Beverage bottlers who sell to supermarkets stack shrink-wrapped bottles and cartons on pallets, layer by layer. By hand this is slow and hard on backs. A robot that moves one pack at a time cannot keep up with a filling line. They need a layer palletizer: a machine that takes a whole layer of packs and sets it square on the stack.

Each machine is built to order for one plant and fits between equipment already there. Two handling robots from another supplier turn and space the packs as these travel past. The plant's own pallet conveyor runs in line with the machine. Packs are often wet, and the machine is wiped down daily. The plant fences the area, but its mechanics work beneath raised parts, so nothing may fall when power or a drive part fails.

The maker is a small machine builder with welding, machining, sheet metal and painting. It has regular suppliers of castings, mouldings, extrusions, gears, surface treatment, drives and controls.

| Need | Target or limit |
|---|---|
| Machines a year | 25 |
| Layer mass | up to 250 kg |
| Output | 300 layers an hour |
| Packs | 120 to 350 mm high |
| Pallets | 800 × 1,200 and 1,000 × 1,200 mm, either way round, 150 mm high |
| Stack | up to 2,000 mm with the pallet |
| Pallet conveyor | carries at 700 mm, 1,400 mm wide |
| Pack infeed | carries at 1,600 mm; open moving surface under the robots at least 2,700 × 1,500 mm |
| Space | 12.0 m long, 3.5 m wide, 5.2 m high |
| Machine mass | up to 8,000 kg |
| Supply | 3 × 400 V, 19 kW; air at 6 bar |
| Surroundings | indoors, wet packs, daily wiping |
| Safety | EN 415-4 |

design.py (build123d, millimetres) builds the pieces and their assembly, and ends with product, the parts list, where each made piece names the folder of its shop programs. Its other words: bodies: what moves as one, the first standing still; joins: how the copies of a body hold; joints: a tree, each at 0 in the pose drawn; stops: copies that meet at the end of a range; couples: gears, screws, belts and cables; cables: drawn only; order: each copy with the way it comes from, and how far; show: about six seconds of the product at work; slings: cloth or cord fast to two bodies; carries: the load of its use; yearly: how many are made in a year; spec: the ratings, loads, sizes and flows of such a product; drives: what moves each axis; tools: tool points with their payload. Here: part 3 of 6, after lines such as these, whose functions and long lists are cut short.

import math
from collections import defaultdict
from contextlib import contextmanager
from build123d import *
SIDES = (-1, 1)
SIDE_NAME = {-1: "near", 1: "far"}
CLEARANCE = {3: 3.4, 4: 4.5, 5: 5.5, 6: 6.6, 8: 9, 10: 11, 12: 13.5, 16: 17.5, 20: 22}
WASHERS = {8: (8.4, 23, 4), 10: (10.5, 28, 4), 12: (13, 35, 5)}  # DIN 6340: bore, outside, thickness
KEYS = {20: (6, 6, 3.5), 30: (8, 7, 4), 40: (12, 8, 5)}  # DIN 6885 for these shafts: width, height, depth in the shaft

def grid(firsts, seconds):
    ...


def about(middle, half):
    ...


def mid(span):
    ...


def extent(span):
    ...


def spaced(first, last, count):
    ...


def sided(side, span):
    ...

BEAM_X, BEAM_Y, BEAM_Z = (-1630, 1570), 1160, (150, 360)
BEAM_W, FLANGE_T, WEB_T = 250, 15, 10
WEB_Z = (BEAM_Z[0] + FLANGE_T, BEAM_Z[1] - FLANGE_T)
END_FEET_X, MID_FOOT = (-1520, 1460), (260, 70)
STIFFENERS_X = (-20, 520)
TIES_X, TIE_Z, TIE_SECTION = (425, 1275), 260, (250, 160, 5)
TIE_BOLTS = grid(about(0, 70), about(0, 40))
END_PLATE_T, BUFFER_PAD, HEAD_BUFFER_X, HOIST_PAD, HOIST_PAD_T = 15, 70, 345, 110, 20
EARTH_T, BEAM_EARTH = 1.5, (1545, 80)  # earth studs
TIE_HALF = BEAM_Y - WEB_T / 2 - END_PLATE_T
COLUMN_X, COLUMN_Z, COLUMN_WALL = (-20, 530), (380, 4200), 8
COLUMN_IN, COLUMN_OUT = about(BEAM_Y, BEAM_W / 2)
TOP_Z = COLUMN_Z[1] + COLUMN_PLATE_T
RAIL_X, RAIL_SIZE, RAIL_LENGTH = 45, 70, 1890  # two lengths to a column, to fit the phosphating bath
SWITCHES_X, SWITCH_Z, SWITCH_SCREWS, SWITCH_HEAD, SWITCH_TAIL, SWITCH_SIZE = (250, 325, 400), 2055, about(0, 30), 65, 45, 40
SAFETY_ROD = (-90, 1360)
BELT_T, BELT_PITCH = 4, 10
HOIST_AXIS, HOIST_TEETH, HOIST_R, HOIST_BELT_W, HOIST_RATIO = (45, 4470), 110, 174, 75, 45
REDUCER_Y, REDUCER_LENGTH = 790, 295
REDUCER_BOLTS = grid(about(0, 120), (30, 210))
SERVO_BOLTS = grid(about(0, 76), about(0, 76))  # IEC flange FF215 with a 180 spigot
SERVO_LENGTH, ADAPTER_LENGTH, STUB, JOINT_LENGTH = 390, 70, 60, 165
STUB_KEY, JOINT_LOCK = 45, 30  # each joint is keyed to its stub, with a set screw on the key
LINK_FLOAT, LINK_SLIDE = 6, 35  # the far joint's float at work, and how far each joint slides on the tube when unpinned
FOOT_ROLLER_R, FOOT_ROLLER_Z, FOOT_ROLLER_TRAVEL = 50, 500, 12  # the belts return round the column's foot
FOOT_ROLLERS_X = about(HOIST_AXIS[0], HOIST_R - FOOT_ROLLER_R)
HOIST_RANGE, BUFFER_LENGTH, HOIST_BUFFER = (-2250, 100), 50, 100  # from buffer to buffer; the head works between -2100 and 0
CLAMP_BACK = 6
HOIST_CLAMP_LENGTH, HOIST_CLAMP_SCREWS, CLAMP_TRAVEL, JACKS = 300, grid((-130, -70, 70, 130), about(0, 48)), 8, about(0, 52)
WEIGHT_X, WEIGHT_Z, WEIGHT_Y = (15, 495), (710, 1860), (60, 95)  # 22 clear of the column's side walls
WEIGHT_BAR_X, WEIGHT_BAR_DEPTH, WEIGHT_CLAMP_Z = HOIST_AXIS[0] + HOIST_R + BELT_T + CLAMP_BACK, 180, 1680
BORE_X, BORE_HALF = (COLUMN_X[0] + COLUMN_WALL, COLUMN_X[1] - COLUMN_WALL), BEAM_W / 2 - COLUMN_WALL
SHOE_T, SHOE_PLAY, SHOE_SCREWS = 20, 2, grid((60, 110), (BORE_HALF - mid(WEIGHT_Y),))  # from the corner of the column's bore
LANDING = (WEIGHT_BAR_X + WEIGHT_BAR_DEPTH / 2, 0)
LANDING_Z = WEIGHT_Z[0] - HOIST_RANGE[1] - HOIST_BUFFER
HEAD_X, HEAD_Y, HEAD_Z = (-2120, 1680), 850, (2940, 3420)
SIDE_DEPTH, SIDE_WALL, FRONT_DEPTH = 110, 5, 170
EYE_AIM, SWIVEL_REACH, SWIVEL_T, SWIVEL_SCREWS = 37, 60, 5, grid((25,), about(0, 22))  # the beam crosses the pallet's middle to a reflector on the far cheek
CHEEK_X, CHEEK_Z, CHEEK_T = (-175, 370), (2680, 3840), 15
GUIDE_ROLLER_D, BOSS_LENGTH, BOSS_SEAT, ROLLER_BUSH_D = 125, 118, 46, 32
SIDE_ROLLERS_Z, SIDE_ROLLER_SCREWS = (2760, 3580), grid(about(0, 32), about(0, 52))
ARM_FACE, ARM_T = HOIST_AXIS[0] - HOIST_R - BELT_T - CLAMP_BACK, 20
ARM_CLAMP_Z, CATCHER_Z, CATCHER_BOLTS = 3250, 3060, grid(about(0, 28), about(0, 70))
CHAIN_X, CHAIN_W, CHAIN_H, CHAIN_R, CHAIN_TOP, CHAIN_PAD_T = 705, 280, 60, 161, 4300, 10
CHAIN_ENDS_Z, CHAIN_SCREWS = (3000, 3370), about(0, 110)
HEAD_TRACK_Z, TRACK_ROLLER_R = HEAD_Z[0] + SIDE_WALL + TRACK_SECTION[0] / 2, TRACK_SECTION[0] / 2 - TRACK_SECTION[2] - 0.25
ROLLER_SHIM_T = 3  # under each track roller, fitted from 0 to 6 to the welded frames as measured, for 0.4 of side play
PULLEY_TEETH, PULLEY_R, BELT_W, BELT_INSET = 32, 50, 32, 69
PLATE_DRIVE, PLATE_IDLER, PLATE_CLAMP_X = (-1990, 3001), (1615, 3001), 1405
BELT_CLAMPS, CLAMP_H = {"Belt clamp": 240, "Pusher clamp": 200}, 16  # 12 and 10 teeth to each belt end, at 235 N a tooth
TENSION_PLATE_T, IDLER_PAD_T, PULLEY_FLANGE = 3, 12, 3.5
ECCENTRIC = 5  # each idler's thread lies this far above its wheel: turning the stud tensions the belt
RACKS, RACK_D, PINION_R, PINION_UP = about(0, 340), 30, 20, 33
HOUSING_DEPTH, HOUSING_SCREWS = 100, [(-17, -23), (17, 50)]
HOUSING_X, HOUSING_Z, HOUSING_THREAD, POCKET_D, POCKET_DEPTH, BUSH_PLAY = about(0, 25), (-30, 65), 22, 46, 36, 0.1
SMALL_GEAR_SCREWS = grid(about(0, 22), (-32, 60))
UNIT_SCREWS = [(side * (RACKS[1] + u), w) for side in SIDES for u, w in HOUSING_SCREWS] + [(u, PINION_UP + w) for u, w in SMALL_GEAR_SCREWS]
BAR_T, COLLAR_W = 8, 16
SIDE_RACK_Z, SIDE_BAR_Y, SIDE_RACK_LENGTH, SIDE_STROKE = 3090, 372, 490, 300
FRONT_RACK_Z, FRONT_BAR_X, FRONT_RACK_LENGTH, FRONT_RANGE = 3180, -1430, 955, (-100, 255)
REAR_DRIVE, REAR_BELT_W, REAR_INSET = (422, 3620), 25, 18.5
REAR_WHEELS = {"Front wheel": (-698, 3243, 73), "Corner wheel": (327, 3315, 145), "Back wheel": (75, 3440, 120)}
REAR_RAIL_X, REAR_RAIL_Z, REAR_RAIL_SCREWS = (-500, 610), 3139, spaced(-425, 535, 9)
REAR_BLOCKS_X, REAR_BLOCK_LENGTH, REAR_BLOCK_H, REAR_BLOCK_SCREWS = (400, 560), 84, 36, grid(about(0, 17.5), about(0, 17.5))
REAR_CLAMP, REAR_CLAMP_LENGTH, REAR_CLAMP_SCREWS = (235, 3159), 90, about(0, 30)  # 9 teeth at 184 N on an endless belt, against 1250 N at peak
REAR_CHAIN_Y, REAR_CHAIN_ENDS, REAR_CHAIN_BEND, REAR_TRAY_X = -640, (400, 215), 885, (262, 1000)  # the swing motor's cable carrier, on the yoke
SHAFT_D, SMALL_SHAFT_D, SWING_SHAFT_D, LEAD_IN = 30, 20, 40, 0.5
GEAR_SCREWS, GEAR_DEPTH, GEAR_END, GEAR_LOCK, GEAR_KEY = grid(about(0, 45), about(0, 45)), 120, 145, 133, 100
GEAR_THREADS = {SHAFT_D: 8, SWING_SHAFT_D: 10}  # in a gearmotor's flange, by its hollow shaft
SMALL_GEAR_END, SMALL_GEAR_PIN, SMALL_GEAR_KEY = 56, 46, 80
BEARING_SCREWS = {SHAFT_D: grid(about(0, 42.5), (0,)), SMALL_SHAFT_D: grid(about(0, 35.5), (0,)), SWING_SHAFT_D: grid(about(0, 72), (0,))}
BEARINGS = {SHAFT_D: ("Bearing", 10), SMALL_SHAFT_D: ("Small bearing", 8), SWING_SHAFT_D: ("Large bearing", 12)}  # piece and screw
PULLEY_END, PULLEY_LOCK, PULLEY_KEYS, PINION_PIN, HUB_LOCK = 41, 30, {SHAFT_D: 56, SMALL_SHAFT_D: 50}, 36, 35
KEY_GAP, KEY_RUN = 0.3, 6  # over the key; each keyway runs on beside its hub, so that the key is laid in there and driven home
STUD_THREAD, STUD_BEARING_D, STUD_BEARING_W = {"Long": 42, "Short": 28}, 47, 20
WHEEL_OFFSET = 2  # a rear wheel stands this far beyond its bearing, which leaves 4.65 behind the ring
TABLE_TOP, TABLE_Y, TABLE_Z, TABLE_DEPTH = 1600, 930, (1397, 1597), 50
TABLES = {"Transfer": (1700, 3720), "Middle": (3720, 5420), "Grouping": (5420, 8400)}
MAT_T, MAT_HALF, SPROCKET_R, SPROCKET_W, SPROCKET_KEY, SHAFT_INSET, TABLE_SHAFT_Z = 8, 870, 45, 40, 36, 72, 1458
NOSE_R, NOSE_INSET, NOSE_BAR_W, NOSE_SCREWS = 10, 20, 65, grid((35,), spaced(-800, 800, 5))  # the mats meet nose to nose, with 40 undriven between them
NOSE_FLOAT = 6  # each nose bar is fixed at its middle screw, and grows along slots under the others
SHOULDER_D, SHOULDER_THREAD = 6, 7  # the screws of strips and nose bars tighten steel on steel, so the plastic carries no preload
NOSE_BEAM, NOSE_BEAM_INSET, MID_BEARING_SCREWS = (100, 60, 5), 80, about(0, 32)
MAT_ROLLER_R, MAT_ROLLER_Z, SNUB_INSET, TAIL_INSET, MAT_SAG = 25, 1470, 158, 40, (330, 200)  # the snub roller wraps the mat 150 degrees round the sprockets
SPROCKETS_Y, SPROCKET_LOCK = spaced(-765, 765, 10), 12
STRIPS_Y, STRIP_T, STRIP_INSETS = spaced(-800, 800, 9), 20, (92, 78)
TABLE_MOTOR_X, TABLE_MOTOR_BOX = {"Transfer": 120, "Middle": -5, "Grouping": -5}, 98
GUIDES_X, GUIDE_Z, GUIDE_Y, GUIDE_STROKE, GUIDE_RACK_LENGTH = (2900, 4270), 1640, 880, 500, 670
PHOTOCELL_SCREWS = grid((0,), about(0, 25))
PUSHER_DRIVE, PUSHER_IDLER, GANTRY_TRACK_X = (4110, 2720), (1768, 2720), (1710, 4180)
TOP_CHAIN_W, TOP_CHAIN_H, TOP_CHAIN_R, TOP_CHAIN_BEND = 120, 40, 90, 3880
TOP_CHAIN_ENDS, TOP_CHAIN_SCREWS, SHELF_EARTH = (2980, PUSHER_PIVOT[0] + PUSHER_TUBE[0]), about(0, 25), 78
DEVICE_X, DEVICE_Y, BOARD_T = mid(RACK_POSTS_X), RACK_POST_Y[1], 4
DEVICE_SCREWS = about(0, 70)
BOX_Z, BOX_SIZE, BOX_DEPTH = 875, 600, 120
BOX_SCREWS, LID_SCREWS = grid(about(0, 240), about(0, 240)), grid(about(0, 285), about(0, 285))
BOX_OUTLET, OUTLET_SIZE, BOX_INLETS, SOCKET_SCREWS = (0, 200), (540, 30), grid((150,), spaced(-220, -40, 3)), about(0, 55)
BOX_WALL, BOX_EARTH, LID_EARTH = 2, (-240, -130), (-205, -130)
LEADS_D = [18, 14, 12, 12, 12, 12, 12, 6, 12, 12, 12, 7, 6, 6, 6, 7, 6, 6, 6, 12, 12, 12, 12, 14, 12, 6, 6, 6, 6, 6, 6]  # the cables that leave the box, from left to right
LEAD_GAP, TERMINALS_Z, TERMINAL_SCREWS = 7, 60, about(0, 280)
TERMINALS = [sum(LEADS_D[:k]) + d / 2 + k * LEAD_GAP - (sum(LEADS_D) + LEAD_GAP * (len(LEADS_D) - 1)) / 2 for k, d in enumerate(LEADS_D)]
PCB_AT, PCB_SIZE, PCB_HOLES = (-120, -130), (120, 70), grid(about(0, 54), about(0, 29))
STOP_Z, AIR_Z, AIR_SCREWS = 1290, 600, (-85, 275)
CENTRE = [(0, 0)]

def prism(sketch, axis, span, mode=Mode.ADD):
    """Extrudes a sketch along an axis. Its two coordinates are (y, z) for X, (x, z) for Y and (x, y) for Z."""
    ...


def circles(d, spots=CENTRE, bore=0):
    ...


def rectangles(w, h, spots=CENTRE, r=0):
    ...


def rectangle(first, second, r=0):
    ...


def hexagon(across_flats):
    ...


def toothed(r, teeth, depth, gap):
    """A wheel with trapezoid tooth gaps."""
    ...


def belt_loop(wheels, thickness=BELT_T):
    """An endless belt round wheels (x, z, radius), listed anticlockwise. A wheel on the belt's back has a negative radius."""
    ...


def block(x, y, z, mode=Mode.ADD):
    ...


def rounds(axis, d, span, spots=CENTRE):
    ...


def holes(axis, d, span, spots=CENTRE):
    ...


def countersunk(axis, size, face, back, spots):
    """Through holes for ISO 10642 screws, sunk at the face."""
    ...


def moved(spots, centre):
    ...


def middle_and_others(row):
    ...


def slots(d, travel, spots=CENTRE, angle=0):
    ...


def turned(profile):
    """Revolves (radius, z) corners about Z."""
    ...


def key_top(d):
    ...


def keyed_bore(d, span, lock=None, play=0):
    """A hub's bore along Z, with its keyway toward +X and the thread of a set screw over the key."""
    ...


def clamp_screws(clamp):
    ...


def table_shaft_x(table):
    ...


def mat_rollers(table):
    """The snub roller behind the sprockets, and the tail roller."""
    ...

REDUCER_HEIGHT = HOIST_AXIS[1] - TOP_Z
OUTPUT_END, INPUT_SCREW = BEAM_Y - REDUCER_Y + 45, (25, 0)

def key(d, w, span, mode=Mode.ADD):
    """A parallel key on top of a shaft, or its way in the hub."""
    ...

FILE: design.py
def make_reducer_case():
    with BuildPart() as case:
        rounds("Y", 270, (0, 40))
        prism(rectangle(about(0, 135), (-130, 165), 60), "Y", (40, REDUCER_LENGTH))
        block(about(0, 95), (15, REDUCER_LENGTH - 20), (30 - REDUCER_HEIGHT, -100))
        prism(rectangle(about(0, 150), (0, REDUCER_LENGTH - 10), 15), "Z", (-REDUCER_HEIGHT, 30 - REDUCER_HEIGHT))
        prism(circles(50, [(0, 183)], 28), "Y", about(160, 7))
        holes("Z", CLEARANCE[16], (-REDUCER_HEIGHT, 30 - REDUCER_HEIGHT), REDUCER_BOLTS)
        holes("Y", 180.02, (0, 5))
        holes("Y", 60.1, (0, REDUCER_LENGTH))
        holes("Y", 12, (0, 28), SERVO_BOLTS)
        holes("X", 12, (0, 135), [INPUT_SCREW])
    return case.part


def make_reducer_input():
    with BuildPart() as sleeve:
        rounds("Y", 60, (8, 200))
        holes("Y", 38.02, (8, 85))
        holes("X", 8, (0, 30), [INPUT_SCREW])
        holes("Y", 45.1, (100, 200))
        key(38, 10, (8, 85), Mode.SUBTRACT)
    return sleeve.part


def make_reducer_output():
    with BuildPart() as output:
        rounds("Y", 45, (101, 201))
        rounds("Y", 60, (201, OUTPUT_END))
        rounds("Y", 80, (REDUCER_LENGTH + 0.5, OUTPUT_END - 90))
        key(60, 18, (OUTPUT_END - 90, OUTPUT_END - 5))
        holes("Y", 16, (OUTPUT_END - 45, OUTPUT_END))
    return output.part


def make_hoist_pulley():
    with BuildPart() as pulley:
        prism(toothed(HOIST_R, HOIST_TEETH, 2.5, 6.5), "Y", about(0, 41))
        for side in SIDES:
            rounds("Y", 2 * HOIST_R + 16, sided(side, (41, 45)))
            prism(circles(2 * HOIST_R - 50, bore=130), "Y", sided(side, (10, 45)), Mode.SUBTRACT)
        holes("Y", 60, about(0, 45))
        key(60, 18, about(0, 45), Mode.SUBTRACT)
    return pulley.part


def make_end_washer():
    with BuildPart() as washer:
        prism(circles(85, bore=CLEARANCE[16]), "Z", (0, 10))
    return washer.part


def input_flange():
    prism(rectangles(200, 200, r=20), "Y", (-18, 0))
    rounds("Y", 180, (0, 4))
    holes("Y", CLEARANCE[12], (-18, 0), SERVO_BOLTS)


def make_servo_case():
    with BuildPart() as case:
        input_flange()
        prism(toothed(94, 24, 8, 12), "Y", (90 - SERVO_LENGTH, -18))
        rounds("Y", 180, (-SERVO_LENGTH, 90 - SERVO_LENGTH))
        prism(rectangle((-165, -80), about(0, 50), 10), "Y", (20 - SERVO_LENGTH, 190 - SERVO_LENGTH))
        holes("Y", 38.2, (-SERVO_LENGTH, 4))
    return case.part


def input_shaft(length):
    with BuildPart() as rotor:
        rounds("Y", 38, (-length, 80))
        key(38, 10, (10, 80))
        rounds("Y", SHAFT_D, (-length - STUB, -length))
        block(about(0, KEYS[SHAFT_D][0] / 2), about(-length - JOINT_LOCK, STUB_KEY / 2), (0, key_top(SHAFT_D)))
    return rotor.part


def make_servo_shaft():
    return input_shaft(SERVO_LENGTH)


def make_adapter_case():
    with BuildPart() as case:
        input_flange()
        with Locations(Plane((0, -18, 0), z_dir=(0, -1, 0))):
            Cone(85, 50, ADAPTER_LENGTH - 18, align=(Align.CENTER, Align.CENTER, Align.MIN))
        holes("Y", 38.2, (-ADAPTER_LENGTH, 4))
    return case.part


def make_adapter_shaft():
    return input_shaft(ADAPTER_LENGTH)


def shaft_joint(travel):
    pin_z = JOINT_LENGTH - 20
    with BuildPart() as joint:
        turned([(0, 5), (25, 5), (25, 48), (36, 56), (36, 88), (25, 96), (25, JOINT_LENGTH), (0, JOINT_LENGTH)])
        keyed_bore(SHAFT_D, (0, STUB), JOINT_LOCK)
        holes("Z", SHAFT_D + (0.05 if travel else 0), (JOINT_LENGTH - 40 - LINK_SLIDE, JOINT_LENGTH))
        prism(slots(10.1, travel, [(0, pin_z)], 90) if travel else circles(10, [(0, pin_z)]), "X", about(0, 30), Mode.SUBTRACT)
    return joint.part


def make_shaft_joint():
    return shaft_joint(0)


def make_sliding_joint():
    return shaft_joint(LINK_FLOAT)


def make_belt_keeper():
    with BuildPart() as roller:
        rounds("Z", 25, (0, 42))
        rounds("Z", 60, (42, 118))
        holes("Z", 12, (0, 25))
    return roller.part


def make_foot_roller_axle():
    with BuildPart() as axle:
        rounds("Y", 30, about(0, 42))
        for end in about(0, 42):
            holes("Y", 12, about(end, 26))
    return axle.part


def make_foot_roller():
    with BuildPart() as roller:
        prism(circles(2 * FOOT_ROLLER_R, bore=30.1), "Y", about(0, 41))
        for side in SIDES:
            prism(circles(2 * FOOT_ROLLER_R + 8, bore=2 * FOOT_ROLLER_R - 10), "Y", sided(side, (HOIST_BELT_W / 2 + 1, 41)))
    return roller.part


def toothed_belt(wheels, width):  # the rear belts are endless, the others open lengths with their ends in the clamps; drawn closed and without teeth
    with BuildPart() as belt:
        prism(belt_loop(wheels), "Y", about(0, width / 2))
    return belt.part


def make_hoist_belt():
    return toothed_belt([(*HOIST_AXIS, HOIST_R), *[(x, FOOT_ROLLER_Z, FOOT_ROLLER_R) for x in FOOT_ROLLERS_X]], HOIST_BELT_W)


def belt_clamp(length, width, height, belt_w, screws, size, travel=0):
    with BuildPart() as clamp:
        block(about(0, length / 2), about(0, width / 2), (0, height))
        block(about(0, length), about(0, belt_w / 2 + 0.5), (CLAMP_BACK, CLAMP_BACK + BELT_T), Mode.SUBTRACT)
        prism(slots(CLEARANCE[size], travel, screws) if travel else circles(CLEARANCE[size], screws), "Z", (0, height), Mode.SUBTRACT)
    return clamp.part

def hoist_clamp(travel):
    """The carrying end of the belt takes 22 of its teeth, 12 kN, and the slack return end the other 8."""
    return belt_clamp(HOIST_CLAMP_LENGTH, 116, 25, HOIST_BELT_W, HOIST_CLAMP_SCREWS, 10, travel)


def make_weight_clamp():
    return hoist_clamp(0)


def make_head_clamp():
    return hoist_clamp(CLAMP_TRAVEL)


def carriage_clamp(name):
    return belt_clamp(BELT_CLAMPS[name], 56, CLAMP_H, BELT_W, clamp_screws(name), 6)


def make_belt_clamp():
    return carriage_clamp("Belt clamp")


def make_pusher_clamp():
    return carriage_clamp("Pusher clamp")


def make_rear_clamp():
    strand = REAR_WHEELS["Corner wheel"][1] - REAR_WHEELS["Corner wheel"][2] - REAR_CLAMP[1]
    with BuildPart() as clamp:
        block(about(0, REAR_CLAMP_LENGTH / 2), about(0, 17.5), (-7, strand + 4))
        block(about(0, REAR_CLAMP_LENGTH), about(0, REAR_BELT_W / 2 + 0.5), (strand - BELT_T, strand), Mode.SUBTRACT)
        holes("Y", 6, about(0, 20), grid(REAR_CLAMP_SCREWS, (0,)))
    return clamp.part


# Guide, side and track rollers and belt keepers turn on their own sealed bearings; each is drawn as one piece
def make_side_roller():
    axle = COLUMN_IN - RAIL_SIZE - HEAD_Y - CHEEK_T - 38 - 0.1
    with BuildPart() as roller:
        block(about(0, 45), about(0, 65), (0, 20))
        for side in SIDES:
            block(sided(side, (22, 30)), about(0, 25), (20, axle + 15))
        rounds("X", 24, about(0, 22), [(0, axle)])
        rounds("X", 76, about(0, 20), [(0, axle)])
        holes("Z", 10, (0, 18), SIDE_ROLLER_SCREWS)
    return roller.part


def make_guide_roller():
    with BuildPart() as roller:
        r = GUIDE_ROLLER_D / 2
        turned([(0, -75), (12, -75), (12, 2 - BOSS_SEAT), (ROLLER_BUSH_D / 2, 2 - BOSS_SEAT), (ROLLER_BUSH_D / 2, 0), (30, 0), (30, 2), (r - 2, 2), (r, 4), (r, 55), (r - 2, 57), (0, 57)])
        prism(hexagon(14), "Z", (47, 57), Mode.SUBTRACT)
    return roller.part


def make_track_roller():
    r = TRACK_ROLLER_R
    with BuildPart() as roller:
        turned([(0, -20), (8, -20), (8, 0), (15, 0), (15, 5), (r, 5), (r, 23), (r - 2, 25), (10, 25), (10, 25.8), (0, 25.8)])
        prism(hexagon(8), "Z", (19, 27), Mode.SUBTRACT)
    return roller.part


def make_roller_shim():
    with BuildPart() as shim:
        prism(circles(28, bore=16.2), "Z", (0, ROLLER_SHIM_T))
    return shim.part


def make_safety_catcher():
    with BuildPart() as catcher:
        prism(rectangle(about(0, SAFETY_ROD[0] - ARM_FACE), about(0, 45), 8), "Z", about(0, 100))
        holes("Z", 20.4, about(0, 100))
        holes("X", 10, about(ARM_FACE - SAFETY_ROD[0], 22), CATCHER_BOLTS)
    return catcher.part


def make_safety_rod():
    with BuildPart() as rod:
        rounds("Z", 20, (BEAM_Z[0] - 25, TOP_Z + 80))
    return rod.part


# ---------------------------------------------------------------- bought drives and bearings
def hollow_shaft_seat(d=SHAFT_D):
    """The flange face of a right-angle gear lies at z = 0, the hollow shaft on Z, the motor along X."""
    holes("Z", d + 20.2, (0, GEAR_DEPTH))
    holes("Z", GEAR_THREADS[d], (0, 20), GEAR_SCREWS)


def servo_gear_case(back, side, d=SHAFT_D):
    with BuildPart() as case:
        prism(rectangle((-back, 70), (-side, 70), 14), "Z", (0, GEAR_DEPTH))
        rounds("X", 100, (70, 100), [(0, GEAR_DEPTH / 2)])
        prism(rectangles(112, 112, [(0, GEAR_DEPTH / 2)], 16), "X", (100, 290))
        rounds("X", 90, (290, 330), [(0, GEAR_DEPTH / 2)])
        rounds("Z", 28, (GEAR_DEPTH - 5, GEAR_DEPTH + 25), [(265, 0)])  # M23 plug
        hollow_shaft_seat(d)
    return case.part


def make_servo_gear_case():
    return servo_gear_case(70, 70)


def make_swing_gear_case():
    return servo_gear_case(70, 70, SWING_SHAFT_D)


def make_plate_gear_case():
    return servo_gear_case(170, 165)


def table_gear_case(offset):
    """The motor hangs below the gear in a smooth wash-down housing, offset along the table."""
    with BuildPart() as case:
        prism(rectangles(140, 140, r=14), "Z", (0, GEAR_DEPTH))
        prism(rectangle((30, 413), about(offset, 80), 20), "Z", (0, 145))
        prism(rectangle((TABLE_MOTOR_BOX, 378), about(offset, 55), 12), "Z", (145, 170))
        rounds("Z", 56, (145, 152), [(63, offset)])
        hollow_shaft_seat()
    return case.part


def make_table_gear_case():
    return table_gear_case(TABLE_MOTOR_X["Middle"])


def make_transfer_gear_case():
    return table_gear_case(TABLE_MOTOR_X["Transfer"])


def gear_output(d):
    with BuildPart() as sleeve:
        rounds("Z", d + 20, (1, GEAR_END))
        keyed_bore(d, (0, GEAR_END), GEAR_LOCK)
    return sleeve.part


def make_gear_output():
    return gear_output(SHAFT_D)


def make_swing_gear_output():
    return gear_output(SWING_SHAFT_D)


def small_gear_case(motor_d, motor_at, plug, hand=1, terminal_box=False):
    """A parallel-shaft gearmotor: hollow shaft and motor along X, foot toward -Y."""
    foot = -HOUSING_DEPTH / 2
    with BuildPart() as case:
        prism(rectangle((foot, motor_at[0] + motor_d / 2 + 1), (-45, motor_at[1] + motor_d / 2 + 4), 12), "X", about(0, 35))
        prism(Pos(*motor_at) * toothed(motor_d / 2 - 1, 16, 5, 9), "X", sided(hand, (35, 215)))
        rounds("X", motor_d, sided(hand, (215, 290)), [motor_at])
        rounds("X", plug, sided(hand, (290, 305)), [motor_at])
        if terminal_box:
            prism(rectangle((90, 210), (20, 80), 8), "Z", (-20, motor_at[1] - motor_d / 4))
            prism(rectangle((87, 213), (17, 83), 10), "Z", (-34, -20))
        holes("X", 36.2, about(0, 35))
        holes("Y", 6, about(foot, 16), SMALL_GEAR_SCREWS)
    return case.part


SMALL_MOTOR_AT, GUIDE_MOTOR_AT = (13, 105), (21, 115)


def make_small_gear_case():
    return small_gear_case(76, SMALL_MOTOR_AT, 28)


def make_left_gear_case():
    return small_gear_case(76, SMALL_MOTOR_AT, 28, -1)


def make_guide_gear_case():
    return small_gear_case(140, GUIDE_MOTOR_AT, 36, terminal_box=True)


def make_rear_gear_case():
    return small_gear_case(140, GUIDE_MOTOR_AT, 36)


def make_small_gear_output():
    with BuildPart() as sleeve:
        prism(circles(36, bore=SMALL_SHAFT_D), "X", (-35, SMALL_GEAR_END))
        holes("Y", 6, about(0, 20), [(SMALL_GEAR_PIN, 0)])
    return sleeve.part


def make_rear_gear_output():
    with BuildPart() as sleeve:
        rounds("Z", 36, (-35, SMALL_GEAR_END))
        keyed_bore(SMALL_SHAFT_D, (-35, SMALL_GEAR_END), SMALL_GEAR_PIN)
    return sleeve.part


def bearing_housing(d):
    """Oval two-bolt flange unit."""
    _, screw = BEARINGS[d]
    with BuildPart() as housing:
        with BuildSketch():
            Circle(d + 3)
            with Locations(*BEARING_SCREWS[d]):
                Circle(screw + 3)
            make_hull()
        extrude(amount=10)
        rounds("Z", 2 * d + 4, (10, 18))
        holes("Z", d + 14.1, (0, 18))
        holes("Z", CLEARANCE[screw], (0, 10), BEARING_SCREWS[d])
    return housing.part


def bearing_insert(d):
    with BuildPart() as ring:
        prism(circles(d + 14, bore=d), "Z", (1, 30))
        holes("Y", 6, (0, d), [(0, 24)])
    return ring.part


def make_bearing_housing():
    return bearing_housing(SHAFT_D)


def make_bearing_insert():
    return bearing_insert(SHAFT_D)


def make_small_bearing_housing():
    return bearing_housing(SMALL_SHAFT_D)


def make_small_bearing_insert():
    return bearing_insert(SMALL_SHAFT_D)


def make_large_bearing_housing():
    return bearing_housing(SWING_SHAFT_D)


def make_large_bearing_insert():
    return bearing_insert(SWING_SHAFT_D)


def idler_stud(kind, inset):
    seat = about(inset, STUD_BEARING_W / 2)
    with BuildPart() as stud:
        rounds("Z", 16, (-STUD_THREAD[kind], 0), [(ECCENTRIC, 0)])
        rounds("Z", 38, (0, seat[0] - 0.1))
        rounds("Z", 30, (0, seat[1]))
        prism(hexagon(10), "Z", (inset, seat[1]), Mode.SUBTRACT)
    return stud.part


def make_long_stud():
    return idler_stud("Long", BELT_INSET)


def make_short_stud():
    return idler_stud("Short", REAR_INSET - WHEEL_OFFSET)


def make_stud_bearing():
    with BuildPart() as ring:
        prism(circles(STUD_BEARING_D, bore=30.1), "Z", about(0, STUD_BEARING_W / 2))
    return ring.part


def belt_pulley(belt_w, bore, boss):
    half = belt_w / 2 + 1
    with BuildPart() as pulley:
        prism(toothed(PULLEY_R, PULLEY_TEETH, 2.5, 6.5), "Z", about(0, half))
        for side in SIDES:
            rounds("Z", 2 * (PULLEY_R + PULLEY_FLANGE), sided(side, (half, half + 2)))
        rounds("Z", boss, (half, PULLEY_END))
        keyed_bore(bore, about(0, 50), PULLEY_LOCK)
    return pulley.part


def make_belt_pulley():
    return belt_pulley(BELT_W, SHAFT_D, 50)


def make_rear_pulley():
    return belt_pulley(REAR_BELT_W, SMALL_SHAFT_D, 36)


def make_plate_belt():
    return toothed_belt([(*PLATE_DRIVE, PULLEY_R), (*PLATE_IDLER, PULLEY_R)], BELT_W)


def make_pusher_belt():
    return toothed_belt([(*PUSHER_IDLER, PULLEY_R), (*PUSHER_DRIVE, PULLEY_R)], BELT_W)


def make_rear_belt():
    x, z, r = REAR_WHEELS["Back wheel"]
    return toothed_belt([REAR_WHEELS["Front wheel"], REAR_WHEELS["Corner wheel"], (*REAR_DRIVE, PULLEY_R), (x, z, -r)], REAR_BELT_W)


def make_rear_rail():
    with BuildPart() as rail:
        prism(rectangle((0, 22), about(0, 11.5)), "X", about(0, extent(REAR_RAIL_X) / 2))
        holes("Y", 6, (0, 14), grid([x - mid(REAR_RAIL_X) for x in REAR_RAIL_SCREWS], (0,)))
    return rail.part


def make_rear_block():
    with BuildPart() as carriage:
        block(about(0, REAR_BLOCK_LENGTH / 2), (6, REAR_BLOCK_H), about(0, 24))
        block(about(0, 50), (0, 22.05), about(0, 11.55), Mode.SUBTRACT)
        holes("Y", 6, (REAR_BLOCK_H - 12, REAR_BLOCK_H), REAR_BLOCK_SCREWS)
    return carriage.part


def round_rack(length):  # module 2; the teeth stand on the flat and are left out
    with BuildPart() as rack:
        rounds("Y", RACK_D, (0, length))
        block(about(0, RACK_D), (25, length), (PINION_UP - PINION_R - 2.1, RACK_D), Mode.SUBTRACT)
        holes("Y", 8, (0, 22))
    return rack.part


def make_side_rack():
    return round_rack(SIDE_RACK_LENGTH)


def make_front_rack():
    return round_rack(FRONT_RACK_LENGTH)


def make_guide_rack():
    return round_rack(GUIDE_RACK_LENGTH)


def make_pinion():
    with BuildPart() as pinion:
        prism(toothed(PINION_R + 2, PINION_R, 4.5, 4.4), "Z", about(0, 10))
        rounds("Z", 36, (10, PINION_PIN + 8))
        holes("Z", SMALL_SHAFT_D, about(0, 50))
        holes("X", 6, about(0, 20), [(0, PINION_PIN)])
    return pinion.part


def make_sprocket():
    half = SPROCKET_W / 2
    with BuildPart() as sprocket:
        prism(toothed(SPROCKET_R, 24, 3.5, 6), "Z", (-half, 4))
        rounds("Z", 56, (4, half))
        keyed_bore(SHAFT_D, about(0, half), SPROCKET_LOCK)
    return sprocket.part


def make_nose_bar():  # about the middle of its nose
    fixed, floating = middle_and_others(NOSE_SCREWS)
    with BuildPart() as bar:
        rounds("Y", 2 * NOSE_R, about(0, MAT_HALF))
        block((0, NOSE_BAR_W - NOSE_R), about(0, MAT_HALF), about(0, NOSE_R))
        countersunk("Z", SHOULDER_D, NOSE_R, -NOSE_R, fixed)
        prism(slots(CLEARANCE[SHOULDER_D], NOSE_FLOAT, floating, 90), "Z", about(0, NOSE_R), Mode.SUBTRACT)
        extrude(Plane.XY.offset(NOSE_R) * slots(2.24 * SHOULDER_D, NOSE_FLOAT, floating, 90), amount=-0.62 * SHOULDER_D, taper=45, mode=Mode.SUBTRACT)
    return bar.part


def make_middle_bearing():
    top = TABLE_TOP - MAT_T - STRIP_T - NOSE_BEAM[1] - TABLE_SHAFT_Z
    with BuildPart() as bearing:
        prism(rectangle(about(0, 24), (-24, top), 6), "Y", about(0, 15))
        block(about(0, 24), about(0, 44), (top - 12, top))
        holes("Y", SHAFT_D + BUSH_PLAY, about(0, 15))
        holes("Z", CLEARANCE[6], (top - 12, top), grid((0,), MID_BEARING_SCREWS))
    return bearing.part


def make_mat_roller_axle():
    half = TABLE_Y - SIDE_WALL
    with BuildPart() as axle:
        rounds("Y", 20, about(0, half))
        for end in about(0, half):
            holes("Y", 10, about(end, 22))
    return axle.part


def make_mat_roller():
    with BuildPart() as roller:
        prism(circles(2 * MAT_ROLLER_R, bore=20.1), "Y", about(0, MAT_HALF))
    return roller.part


def mat_chain(table):  # hinged modules whose slack hangs behind the snub roller and between the return bars; drawn as a smooth band
    (start, end), (snub, tail), nose_z, (sag_x, sag_r) = TABLES[table], mat_rollers(table), TABLE_TOP - MAT_T - NOSE_R, MAT_SAG
    wheels = [(start + NOSE_INSET, nose_z, NOSE_R), (table_shaft_x(table), TABLE_SHAFT_Z, SPROCKET_R), (*snub, -MAT_ROLLER_R),
              (start + sag_x, MAT_ROLLER_Z - MAT_ROLLER_R + sag_r, sag_r), (*tail, MAT_ROLLER_R), (end - NOSE_INSET, nose_z, NOSE_R)]
    with BuildPart() as chain:
        prism(belt_loop(wheels, MAT_T), "Y", about(0, MAT_HALF))
    return chain.part


def make_transfer_mat_chain():
    return mat_chain("Transfer")


def make_middle_mat_chain():
    return mat_chain("Middle")


def make_grouping_mat_chain():
    return mat_chain("Grouping")


def cable_carrier(width, height, r, legs, screws):
    """Two side bands with stays. It bends about X over the origin; its legs hang down at y = -r (fixed) and y = r (moving), each with a foot toward its mounting face."""
    with BuildPart() as carrier:
        with BuildSketch(mode=Mode.PRIVATE) as band:
            Circle(r + height / 2)
            Circle(r - height / 2, mode=Mode.SUBTRACT)
            Rectangle(4 * r, 2 * r, align=(Align.CENTER, Align.MAX), mode=Mode.SUBTRACT)
            for side, (length, _) in zip(SIDES, legs):
                with Locations((side * r, 0)):
                    Rectangle(height, length + 25, align=(Align.CENTER, Align.MAX))
        for span in (sided(side, (width / 2 - 4, width / 2)) for side in SIDES):
            prism(band.sketch, "X", span)
        for wall in about(0, height / 2 - 3):
            with BuildSketch(mode=Mode.PRIVATE) as stays:
                with PolarLocations(r + wall, 5, start_angle=18, angular_range=180):
                    Rectangle(4, 30)
                with Locations(*[(side * (r + wall), -z) for side, (length, _) in zip(SIDES, legs) for z in range(40, length - 60, 100)]):
                    Rectangle(4, 30)
            prism(stays.sketch, "X", about(0, width / 2 - 2))
        for side, (length, face) in zip(SIDES, legs):
            foot = sorted((side * r + face * height / 2, side * r + face * (height / 2 - 8)))
            block(about(0, width / 2), foot, about(-length, 25))
            holes("Y", CLEARANCE[6], foot, grid(screws, (-length,)))
    return carrier.part


def carrier_clamp(width, screws):
    """A strip with two lips that grip the carrier's foot."""
    with BuildPart() as clamp:
        block(about(0, width / 2 - 15), about(0, 29), (-6, 4))
        block(about(0, width), about(0, 25), (-6, 0), Mode.SUBTRACT)
        holes("Z", CLEARANCE[6], (0, 4), grid(screws, (0,)))
    return clamp.part


def make_hoist_carrier_clamp():
    return carrier_clamp(CHAIN_W, CHAIN_SCREWS)


def make_pusher_carrier_clamp():
    return carrier_clamp(TOP_CHAIN_W, TOP_CHAIN_SCREWS)


def make_hoist_carrier():
    return cable_carrier(CHAIN_W, CHAIN_H, CHAIN_R, [(CHAIN_TOP - CHAIN_ENDS_Z[0], -1), (CHAIN_TOP - CHAIN_ENDS_Z[1], 1)], CHAIN_SCREWS)


def make_pusher_carrier():
    return cable_carrier(TOP_CHAIN_W, TOP_CHAIN_H, TOP_CHAIN_R, [(TOP_CHAIN_BEND - x, -1) for x in TOP_CHAIN_ENDS], TOP_CHAIN_SCREWS)


def make_rear_carrier():
    return cable_carrier(TOP_CHAIN_W, TOP_CHAIN_H, TOP_CHAIN_R, [(REAR_CHAIN_BEND - x, -1) for x in REAR_CHAIN_ENDS], TOP_CHAIN_SCREWS)


# ---------------------------------------------------------------- bought switchgear: each stands on z = 0
def device(w, h, depth, screws):
    prism(rectangles(w, h, r=8), "Z", (0, depth))
    holes("Z", 6, (0, 14), grid(screws, (0,)))


def make_inverter():
    with BuildPart() as case:
        device(195, 220, 105, DEVICE_SCREWS)
        prism(rectangles(150, 175, r=10), "Z", (105, 118))
        rounds("Z", 44, (118, 135))
    return case.part


def make_fieldbus_station():
    with BuildPart() as station:
        device(BOX_SIZE, 170, 70, DEVICE_SCREWS)
        prism(rectangles(84, 160, grid(spaced(-250, 250, 6), (0,)), 6), "Z", (70, 100))
        rounds("Z", 18, (100, 115), grid(spaced(-250, 250, 6), spaced(-50, 50, 3)))
    return station.part


def make_valve_terminal():
    with BuildPart() as terminal:
        device(BOX_SIZE, 120, 50, DEVICE_SCREWS)
        prism(rectangles(55, 110, grid(spaced(-259, 259, 8), (0,)), 5), "Z", (50, 115))
    return terminal.part


def make_stop_button():
    with BuildPart() as button:
        device(72, 90, 50, about(0, 20))
        rounds("Z", 22, (50, 62))
        rounds("Z", 40, (62, 76))
    return button.part


def make_junction_box():
    with BuildPart() as box:
        prism(rectangles(BOX_SIZE, BOX_SIZE, r=4), "Z", (0, BOX_DEPTH))
        prism(rectangles(BOX_SIZE - 2 * BOX_WALL, BOX_SIZE - 2 * BOX_WALL, r=2), "Z", (BOX_WALL, BOX_DEPTH), Mode.SUBTRACT)
        prism(rectangles(28, 28, LID_SCREWS), "Z", (BOX_DEPTH - 15, BOX_DEPTH))
        rounds("Z", 12, (BOX_WALL, 14), moved(PCB_HOLES, PCB_AT) + grid(TERMINAL_SCREWS, (TERMINALS_Z,)))
        holes("Z", 6, (BOX_DEPTH - 15, BOX_DEPTH), LID_SCREWS)
        holes("Z", 3, (4, 14), moved(PCB_HOLES, PCB_AT))
        holes("Z", 6, (BOX_WALL, 14), grid(TERMINAL_SCREWS, (TERMINALS_Z,)))
        holes("Z", CLEARANCE[6], (0, BOX_WALL), BOX_SCREWS + [BOX_EARTH])
        prism(rectangles(*OUTLET_SIZE, [BOX_OUTLET], 10), "Z", (0, BOX_WALL), Mode.SUBTRACT)
        holes("Z", 70, (0, BOX_WALL), BOX_INLETS)
        holes("Z", 8, (0, BOX_WALL), [(x + dx, y) for x, y in BOX_INLETS for dx in SOCKET_SCREWS])
    return box.part


def make_box_lid():
    with BuildPart() as lid:
        prism(rectangles(BOX_SIZE, BOX_SIZE, r=4), "Z", (0, BOX_WALL))
        rounds("Z", 6, (-12, 0), [LID_EARTH])
        holes("Z", CLEARANCE[6], (0, BOX_WALL), LID_SCREWS)
    return lid.part


def make_entry_strip():
    wide, high = OUTLET_SIZE
    with BuildPart() as strip:
        for lip, span in ((0.5, (-BOARD_T - 2, -BOARD_T)), (0, (-BOARD_T, BOX_WALL)), (3, (BOX_WALL, BOX_WALL + 6))):
            prism(rectangles(wide + 2 * lip, high + 2 * lip, r=10 + lip), "Z", span)
        for x, d in zip(TERMINALS, LEADS_D):
            holes("Z", d, about(0, 10), [(x, 0)])
    return strip.part


LUG_END = (24, 0, 3.5)


def make_earth_lug():
    with BuildPart() as lug:
        prism(circles(12), "Z", (0, EARTH_T))
        block((0, 12), about(0, 3), (0, EARTH_T))
        rounds("X", 6.6, (10, LUG_END[0]), [LUG_END[1:]])
        holes("Z", 6.4, (0, EARTH_T))
    return lug.part


def make_terminal_strip():
    with BuildPart() as strip:
        block(about(0, TERMINAL_SCREWS[1] + 10), about(0, 17.5), (0, 4))
        block(about(0, TERMINALS[-1] + 12), about(0, 30), (4, 50))
        prism(rectangles(2, 60, grid(TERMINALS, (0,))), "Z", (42, 50), Mode.SUBTRACT)
        holes("Z", CLEARANCE[6], (0, 4), grid(TERMINAL_SCREWS, (0,)))
    return strip.part


def make_cabinet_socket():
    with BuildPart() as socket:
        prism(rectangles(130, 84, r=8), "Z", (0, 8))
        prism(rectangles(94, 60, r=8), "Z", (8, 45))
        prism(rectangles(82, 48, r=4), "Z", (30, 45), Mode.SUBTRACT)
        holes("Z", CLEARANCE[4], (0, 8), grid(SOCKET_SCREWS, (0,)))
    return socket.part


def make_air_unit():
    """Shut-off and dump valve with a filter regulator above it; its bracket lies on x = 0."""
    with BuildPart() as unit:
        block((0, 6), about(0, 30), (AIR_SCREWS[0] - 15, AIR_SCREWS[1] + 15))
        prism(rectangle((6, 170), (-62, -18), 8), "Z", (-110, 20))
        prism(rectangle((30, 170), about(0, 62), 12), "Z", (-60, 20))
        rounds("Z", 130, (20, 230), [(100, 0)])
        rounds("Z", 140, (230, 255), [(100, 0)])
        holes("X", CLEARANCE[8], (0, 6), grid((0,), AIR_SCREWS))
    return unit.part


def make_proximity_switch():
    """Its head is turned to look up or ahead."""
    with BuildPart() as switch:
        prism(rectangles(SWITCH_SIZE, 2 * SWITCH_TAIL - 2, [(0, -1)], 4), "Z", (0, SWITCH_SIZE))
        rounds("Y", 30, (0, SWITCH_HEAD), [(0, SWITCH_SIZE / 2)])
        prism(rectangles(SWITCH_SIZE, SWITCH_SIZE, [(0, SWITCH_HEAD)], 4), "Z", (0, SWITCH_SIZE))
        holes("Z", CLEARANCE[5], (0, SWITCH_SIZE), grid((0,), SWITCH_SCREWS))
    return switch.part


def eye_case(depth):
    with BuildPart() as cell:
        prism(rectangles(45, 70, r=5), "Z", (0, depth))
        holes("Z", 5, (0, 14), PHOTOCELL_SCREWS)
    return cell.part


def make_photocell():
    return eye_case(28)


def make_reflector():
    return eye_case(16)


SWIVEL_HEAD = Pos(0, 0, SWIVEL_REACH) * Rot(0, 90 - EYE_AIM, 0)  # its Z is the beam


def make_sensor_swivel():  # drawn as it is set and locked
    with BuildPart() as swivel:
        block((-5, 45), about(0, 35), (0, 10))
        block((12, 20), about(0, 14), (10, SWIVEL_REACH - 20))
        with BuildSketch(Plane(SWIVEL_HEAD)):
            RectangleRounded(62, 70, 4)
            Circle(17, mode=Mode.SUBTRACT)
            with Locations(*PHOTOCELL_SCREWS):
                Circle(CLEARANCE[5] / 2, mode=Mode.SUBTRACT)
        extrude(amount=SWIVEL_T)
        holes("Z", 5, (0, 10), SWIVEL_SCREWS)
    return swivel.part


# ---------------------------------------------------------------- putting together
UP, DOWN, AHEAD, BEHIND = (0, 0, 1), (0, 0, -1), (-1, 0, 0), (1, 0, 0)
FAR, NEAR = (0, 1, 0), (0, -1, 0)
places, bodies = defaultdict(list), defaultdict(list, frame=[])
joins, joints, stops, couples, drives, slings = [], [], [], [], [], []
earths, sensors = {}, {}
steps = [[]]


def out(side):
    return (0, side, 0)


def facing(spot, way, x=None):
    """A place whose Z points along way."""
    return Plane(spot, x_dir=x or (FAR if abs(way[0]) > 0.5 else BEHIND), z_dir=way).location


def rounded(vector):
    return [round(v, 3) + 0 for v in vector]


def turn(place, way):
    return rounded((place * Pos(*way)).position - place.position)


def spot_on(place, *spot):
    return rounded((place * Pos(*spot)).position)


def add(piece, place, body="frame", **joined):
    """A copy of a piece; weld=, press= and the like name the copies that it is joined to."""
    places[piece].append(place)
    name = f"{piece}-{len(places[piece])}"
    bodies[body].append(name)
    for kind, others in joined.items():
        joins.extend([name, other, kind] for other in ([others] if isinstance(others, str) else others))
    return name


def put(names, way=UP, travel=100, then=(), **how):
    """then: further straight moves of the way out."""
    how = {"path": [rounded(Vector(way) * travel), *map(rounded, then)]} if then else how
    steps[-1].append({"put": list(names), **(how or ({"from": list(way), "travel": travel} if steps[-1] else {}))})
    return names


def fit(piece, place, way=UP, body="frame", travel=100, then=(), **joined):
    """One copy, or a list of copies that don't touch, brought in from way."""
    names = put([add(piece, at, body, **joined) for at in (place if isinstance(place, list) else [place])], way, travel, then)
    return names if isinstance(place, list) else names[0]


def lay_in(piece, place, body="frame"):
    """A belt, chain or carrier, closed in place."""
    return put([add(piece, place, body)], in_place="wound")[0]


def fasten(piece, spots, way, body="frame", travel=0, then=()):
    """Screws or nuts whose seats lie at spots and face way. Whatever has no lock nut or patch is set with thread locker, roller studs too."""
    length = int(piece.rpartition("x")[2]) if "x" in piece else 30
    return fit(piece, [facing(spot, way) for spot in spots], way, body, travel or length + 5, then)


def seats(place, spots, z=0):
    return [spot_on(place, *spot, z) for spot in spots]


def at_y(y, spots):
    return [(x, y, z) for x, z in spots]


def grommets(hole, spots, way, body="frame"):
    """Pushed into a channel's wall, whose outer face lies at spots."""
    fit(f"Grommet {hole}", [facing(Vector(spot) - Vector(way) * SIDE_WALL / 2, way) for spot in spots], way, body, 15)


def rivet_nuts(spots, way, tube):
    fit("Rivet nut", [facing(spot, way) for spot in spots], way, travel=25, crimp=tube)


def earth_stud(name, spot, way, toward, wall=SIDE_WALL, body="frame"):
    """A screw from behind the wall, whose paint is masked here, with a lug that points toward its wire."""
    place = facing(spot, way, toward)
    fasten("Button screw M6x16" if wall < FLANGE_T else "Button screw M6x25", seats(place, CENTRE, -wall), turn(place, DOWN), body)
    earth_lug(name, place, body)


def earth_lug(name, place, body="frame"):
    fit("Earth lug", place, turn(place, UP), body, 20)
    fasten("Lock nut M6", seats(place, CENTRE, EARTH_T), turn(place, UP), body, 20)
    earths[name] = place


def pin(piece, spot, way, body, *through, then=()):
    return fit(piece, facing(spot, way), way, body, int(piece.rpartition("x")[2]) + 5, then, press=through)


def washered(screw, spots, way, body="frame", travel=0):
    """Screws on thick washers."""
    d = int(screw.rpartition("M")[2].partition("x")[0])
    fit(f"Washer M{d}", [facing(spot, way) for spot in spots], way, body, travel or 10)
    fasten(screw, [Vector(spot) + Vector(way) * WASHERS[d][2] for spot in spots], way, body, travel)


def keyed(bosses, d, length, face, way, lock, body, outside, then=()):
    """A key for each hub, whose Z is the shaft and whose X the keyway. It is driven in from way along Z until its end lies at face; a set screw at lock clamps it."""
    wide, high, deep = KEYS[d]
    along, radial = turn(bosses[0], (0, 0, way)), turn(bosses[0], BEHIND)
    keys = [boss * facing((d / 2 - deep, 0, face - way * length / 2), BEHIND) for boss in bosses]
    fit(f"Key {wide}x{high}x{length}", keys, along, body, length + KEY_RUN - 1, [Vector(radial) * 2 * high, *then])
    long = max(8, 2 * math.ceil((outside / 2 - key_top(d)) / 2))
    fasten(f"Set screw M6x{long}", [spot_on(boss, key_top(d) + long, 0, lock) for boss in bosses], radial, body, 45 if then else 0, then)


def keyed_gear(motor, body, d=SHAFT_D):
    piece, _, copy = motor[1].rpartition("-")
    keyed([places[piece][int(copy) - 1]], d, GEAR_KEY, GEAR_END, 1, GEAR_LOCK, body, d + 20)


@contextmanager
def group(name, way=UP, travel=300, **how):
    """What is built aside and then brought in as one."""
    steps.append([])
    yield
    built = steps.pop()
    steps[-1].append({"group": name, "steps": built})
    put(["@" + name], way, travel, **how)


def joint(kind, name, on, at, axis, span=None):
    joints.append({"name": name, "type": kind, "on": on, "moves": name, "at": rounded(at), "axis": list(axis), **({"range": list(span)} if span else {})})


def stop(name, at, *between):
    stops.append({"joint": name, "at": at, "between": list(between)})


def belted(follows, drive, between, belt, **more):
    couples.append({"follows": follows, "drive": drive, "between": list(between), "belt": belt, **more})


def drive(name, motor, rated, peak, speed, brake=True):
    drives.append({"joint": name, "by": list(motor), "rated": rated, "peak": peak, "speed": speed, "brake": brake})


def degrees_per_mm(teeth):
    return round(360 / (teeth * BELT_PITCH), 4)


def gearmotor(kind, place, on, shaft_body, wall, screw="Screw M8x20", travel=0, key_way=UP):
    """A right-angle gearmotor, flanged to a wall of that thickness."""
    way = turn(place, UP)
    motor = put([add(f"{kind} gearmotor", place, on), add(f"{kind} gear output", facing(place.position, way, key_way), shaft_body)], way)
    fasten(screw, seats(place, GEAR_SCREWS, -wall), turn(place, DOWN), on, travel)
    return motor


def flange_bearing(spot, way, on, shaft_body, d=SHAFT_D, screw="Screw M10x20"):
    place, size = facing(spot, way), BEARINGS[d][0]
    put([add(f"{size} housing", place, on), add(f"{size} insert", facing(spot, way, (-way[1], 0, 0)), shaft_body)], way, 60)
    fasten(screw, seats(place, BEARING_SCREWS[d], 10), way, on)


def bolted_bearing(spot, way, on, shaft_body, then=()):
    """On a channel, whose web is too thin to tap."""
    flange_bearing(spot, way, on, shaft_body, screw="Screw M10x30")
    place = facing(spot, way)
    fasten("Lock nut M10", seats(place, BEARING_SCREWS[SHAFT_D], -SIDE_WALL), turn(place, DOWN), on, 160, then)


def lock_bearing(spot, way, shaft_body, d=SHAFT_D):
    fasten("Set screw M6x8", [(spot[0], spot[1] + 24 * way[1], spot[2] + d / 2 + 8)], UP, shaft_body)


def idler(name, wheel_piece, stud, spot, way, inset, wall, on, then=()):
    """A wheel, pressed on its bearing between a shoulder and a ring. The eccentric stud is turned to tension the belt, then locked by its nut."""
    place = facing(spot, way, UP)
    middle, back = place * Pos(0, 0, inset), turn(place, DOWN)
    with group(name, way, STUD_THREAD[stud] + 1, then=then):
        _, bearing = put([add(f"{stud} stud", place, on), add(f"{stud} stud bearing", middle, name)])
        made = fit(wheel_piece, middle, back, name, inset + STUD_THREAD[stud] + 25, press=bearing)
        fit("Retaining ring", middle, way, name, 20, snap=made)
    if on == "frame":
        fit("Tension plate", facing(spot_on(place, ECCENTRIC, 0, -wall), back), back, on)
        wall += TENSION_PLATE_T
    fasten("Lock nut M16", [spot_on(place, ECCENTRIC, 0, -wall)], back, on)
    joint("hinge", name, on, middle.position, FAR)
    return made


def track_rollers(spots, way, body):
    """Each on its pack of shims."""
    fit("Roller shim", [facing(spot, way) for spot in spots], way, body, 10)
    fit("Track roller", [facing(spot, way) * Pos(0, 0, ROLLER_SHIM_T) for spot in spots], way, body, 30)


def belt_axis(name, on, wall_y, drive_at, idler_at, kind, belt_piece, clamp, sense):
    """A cross shaft from a gearmotor on the far wall, and a belt inside each wall. sense: 1 if the upper run is clamped."""
    body, (x, z), belt_y = f"{name} shaft", drive_at, wall_y - SIDE_WALL - BELT_INSET
    toward = math.copysign(1, idler_at[0] - x)
    motor = gearmotor(kind, facing((x, wall_y, z), FAR, (toward, 0, 0)), on, body, SIDE_WALL, travel=200)
    bolted_bearing((x, -wall_y, z), NEAR, on, body, [(150 * toward, 0, 0)])
    bosses = [facing((x, side * belt_y, z), out(side), UP) for side in SIDES]
    pulleys = [fit("Belt pulley", boss, out(-side), body, 150, [(150 * toward, 0, 0)]) for side, boss in zip(SIDES, bosses)]
    fit(f"{name.capitalize()} shaft", Pos(x, 0, z), NEAR, body, 2 * wall_y + 200)
    lock_bearing((x, -wall_y, z), NEAR, body)
    keyed_gear(motor, body)
    joint("hinge", body, on, (x, 0, z), FAR)
    for side, boss, pulley in zip(SIDES, bosses, pulleys):
        keyed([boss], SHAFT_D, PULLEY_KEYS[SHAFT_D], -BELT_W / 2 - 3, -1, PULLEY_LOCK, body, 50, [(0, -100 * side, 0), (150 * toward, 0, 0)])
        wheel_body = f"{SIDE_NAME[side]} {name} idler"
        made = idler(wheel_body, "Idler wheel", "Long", (idler_at[0], side * (wall_y - SIDE_WALL), idler_at[1]), out(-side), BELT_INSET, SIDE_WALL + IDLER_PAD_T, on, [(0, -150 * side, 0) if on == "frame" else (200, 0, 0)])
        belt = lay_in(belt_piece, Pos(0, side * belt_y, 0), on)
        belted(wheel_body, body, (made, pulley), belt)
    belted(body, name, (pulleys[1], clamp), belt, ratio=sense * degrees_per_mm(PULLEY_TEETH))
    return motor

def centring_drive(name, on, wall, kind, screw, wall_t, then=()):
    """Gearmotor, shaft, pinions and housings. wall: X along the shaft, Y from the wall's face into the unit, Z from the racks to the shaft."""
    body, axle, away = f"{name} pinions", wall * Pos(0, HOUSING_DEPTH / 2, PINION_UP), turn(wall, FAR)
    with group(f"{name} drive", away, 175 if then else 120, then=then):
        bar = fit("Pinion shaft", axle * facing((0, 0, 0), FAR, UP), body=body)
        motor = put([add(f"{kind} gearmotor", axle, on), add(f"{kind} gear output", axle, body)], turn(wall, AHEAD), 700)
        pin("Pin 6x36", spot_on(axle, SMALL_GEAR_PIN, 0, 0), away, body, bar, motor[1])
        for side, u in zip(SIDES, RACKS):
            end = turn(wall, (side, 0, 0))
            pinion = fit("Pinion", axle * facing((u, 0, 0), (-side, 0, 0)), end, body)
            pin("Pin 6x36", spot_on(axle, u - side * PINION_PIN, 0, 0), away, body, bar, pinion)
            fit("Rack housing", wall * Pos(u, HOUSING_DEPTH / 2, 0) * Rot(0, 0, 90 - 90 * side), end, on)
    fasten(screw, [spot_on(wall, u, -wall_t, w) for u, w in UNIT_SCREWS], turn(wall, NEAR), on)
    joint("hinge", body, on, axle.position, turn(wall, BEHIND))
    return motor, pinion


def centring_slide(name, on, wall, unit, rack_piece, bar_piece, nose, span, faces, speed, stopped=(RACKS, RACKS)):
    """The racks and their bar. Along the wall's Y, nose: where the racks carry the bar; faces: what their collars meet; stopped: the racks that have a collar there."""
    motor, pinion = unit
    way = math.copysign(1, nose)
    racks = fit(rack_piece, [wall * Pos(u, nose, 0) * Rot(0, 0, 90 + 90 * way) for u in RACKS], turn(wall, (0, -way, 0)), name, abs(nose) + 150)
    for side, face, end, collared in zip(SIDES, faces, span[::-1], stopped):
        collars = [wall * Pos(u, face - end + side * COLLAR_W / 2, 0) for u in collared]
        fit("Set collar", collars, turn(wall, (0, side, 0)), name, abs(nose - face + end) + 10 if side == way else 40)
        fasten("Set screw M8x8", [spot_on(place, RACK_D / 2 + 8, 0, 0) for place in collars], turn(wall, BEHIND), name)
    fit(bar_piece, wall * Pos(0, nose, 0), turn(wall, (0, way, 0)), name, 20)
    fasten("Sunk screw M8x25", [spot_on(wall, u, nose + way * BAR_T, 0) for u in RACKS], turn(wall, (0, way, 0)), name)
    joint("slide", name, on, spot_on(wall, 0, HOUSING_DEPTH / 2, 0), turn(wall, FAR), span)
    couples.append({"follows": f"{name} pinions", "drive": name, "ratio": round(math.degrees(1 / PINION_R), 4), "between": [pinion, racks[1]], "unit": True})  # for both pinions
    drive(name, motor, 900, 1800, speed, brake=False)


def swing(name, pivot, arm_piece, arms_y, hub_piece, bar_piece, brace_piece, way):
    """Two arms with hubs, welded to their bar and braced by a tube or a rib. Returns the hubs' places and the far arm."""
    bosses, back = [facing(spot_on(pivot, 0, side * arms_y, 0), out(side), UP) for side in SIDES], turn(pivot, BEHIND)
    with group(f"{name} arms", way, 120):
        bar = fit(bar_piece, pivot, body=name)
        if brace_piece == "Pusher rib":
            bar = fit(brace_piece, pivot, back, name, weld=bar)
        arms = fit(arm_piece, [pivot * Pos(0, side * arms_y, 0) for side in SIDES], back, name, weld=bar)
        if brace_piece == "Torque tube":
            fit(brace_piece, pivot, back, name, weld=arms)
        for side, boss, arm in zip(SIDES, bosses, arms):
            fit(hub_piece, boss, out(side), name, weld=arm)
    return bosses, arm


# Floor frame
def floor_beam(side):
    beam, name = Pos(0, side * BEAM_Y, 0), SIDE_NAME[side]
    with group(f"{name} floor beam", out(side)):
        lower = fit("Lower flange", beam * Pos(0, 0, BEAM_Z[0]))
        webs = [fit("Front web", beam, weld=lower)]
        webs.append(fit("Rear web", beam, weld=[lower, webs[0]]))
        upper = fit("Upper flange", beam * Pos(0, 0, WEB_Z[1]), weld=webs)
        fit("Stiffener", [beam * Pos(x, side * (BEAM_W + WEB_T) / 4, mid(WEB_Z)) for x in STIFFENERS_X], out(side), weld=[lower, upper])
        fit("Roller lug", [beam * Pos(x, y, 0) for x, y in grid(FOOT_ROLLERS_X, about(0, 47))], weld=upper)
        fit("Rod lug", Pos(SAFETY_ROD[0], side * SAFETY_ROD[1], BEAM_Z[0]) * Rot(0, 0, 90 - 90 * side), out(side), weld=lower)
        fit("Landing post", beam * Pos(*LANDING, 0), weld=upper)
        landings[side] = fit("Hoist buffer", beam * Pos(*LANDING, LANDING_Z))
        feet = grid(END_FEET_X, (side * BEAM_Y,)) + [(MID_FOOT[0], side * (BEAM_Y + MID_FOOT[1]))]
        levelled(feet, BEAM_Z[0])
        for x, end in zip(FOOT_ROLLERS_X, ("front", "rear")):
            body, place = f"{name} {end} foot roller", beam * Pos(x, 0, FOOT_ROLLER_Z)
            foot_rollers[side].append((body, put([add("Foot roller axle", place), add("Foot roller", place, body)])[1]))
            joint("hinge", body, "frame", place.position, FAR)
            for face in SIDES:
                fasten("Screw M12x30", [spot_on(place, 0, face * 52, 0)], out(face))


def levelled(spots, z, foot="Foot", nut="Nut M24"):
    for x, y in spots:
        with group(f"foot at {x}, {y}", DOWN, 160):
            fit(foot, Pos(x, y, 0))
            fit(nut, facing((x, y, z), DOWN), UP, travel=200)


def tie_screws(side):
    fasten("Screw M12x25", at_y(side * (BEAM_Y + WEB_T / 2), [spot for x in TIES_X for spot in moved(TIE_BOLTS, (x, TIE_Z))]), out(side))


def buffered(spots, way, carrier):
    pads = [facing(spot, way) for spot in spots]
    fit("Buffer pad", pads, way, weld=carrier)
    return [pad * Pos(0, 0, END_PLATE_T) for pad in pads]


foot_rollers, landings = defaultdict(list), {}
floor_beam(1)
for x in TIES_X:
    with group(f"floor tie at {x}", NEAR):
        tie = fit("Floor tie", Pos(x, 0, TIE_Z))
        for side in SIDES:
            fit("Tie plate", Pos(x, side * (TIE_HALF + END_PLATE_T / 2), TIE_Z), out(side), weld=tie)
        if x == TIES_X[0]:
            head_pads = [Pos(HEAD_BUFFER_X, side * (HEAD_Y + CHEEK_T / 2), TIE_Z + TIE_SECTION[1] / 2) for side in SIDES]
            fit("Hoist pad", head_pads, weld=tie)
tie_screws(1)
floor_beam(-1)
tie_screws(-1)
buffers = fit("Hoist buffer", [pad * Pos(0, 0, HOIST_PAD_T) for pad in head_pads])
earth_stud("floor beam", (BEAM_EARTH[0], BEAM_EARTH[1] - BEAM_Y, BEAM_Z[1]), UP, AHEAD, FLANGE_T)


# Columns, each with its counterweight
def weight_seat(side):
    return facing((WEIGHT_BAR_X, side * BEAM_Y, WEIGHT_CLAMP_Z), AHEAD, UP)


def counterweight(side):
    body, middle = f"{SIDE_NAME[side]} counterweight", Pos(0, side * BEAM_Y, 0)
    with group(body, DOWN, WEIGHT_Z[1]):
        first = fit("Weight slab", middle * Pos(0, mid(WEIGHT_Y), 0), body=body)
        bar = fit("Weight bar", middle * Pos(WEIGHT_BAR_X, 0, 0), NEAR, body, weld=first)
        fit("Weight slab", middle * Pos(0, -mid(WEIGHT_Y), 0), NEAR, body, weld=bar)
        weight_clamps[side] = fit("Weight clamp", weight_seat(side), AHEAD, body)
        fasten("Screw M10x45", seats(weight_seat(side), [HOIST_CLAMP_SCREWS[0], HOIST_CLAMP_SCREWS[-1]], 25), AHEAD, body)  # these two carry the clamp in, and are eased to feed the belt
        for z, end in zip(WEIGHT_Z, SIDES):
            way, level = (0, 0, end), z + end * SHOE_T / 2
            corners = [middle * facing((x, across * BORE_HALF, level), (0, 0, along * across), (-along, 0, 0)) for x, along in zip(BORE_X, SIDES) for across in SIDES]
            fit("Weight shoe", corners, way, body)
            washered("Screw M10x40", [(*spot[:2], z + end * SHOE_T) for corner in corners for spot in seats(corner, SHOE_SCREWS)], way, body)
    joint("slide", body, "frame", (mid(COLUMN_X), side * BEAM_Y, mid(WEIGHT_Z)), UP, (-HOIST_RANGE[1], -HOIST_RANGE[0]))
    if side > 0:
        stop("hoist", HOIST_RANGE[1], bar, landings[side])


def flipped(side, z):
    """For a plate drawn for the far side, which is turned over for the near one."""
    return Pos(0, 0, z) * Rot(90 - 90 * side, 0, 0)


def switches(name, spots):
    way, sensors[name] = turn(spots[0], UP), spots
    fit("Proximity switch", spots, way)
    fasten("Screw M5x45", [spot for place in spots for spot in seats(place, grid((0,), SWITCH_SCREWS), SWITCH_SIZE)], way)
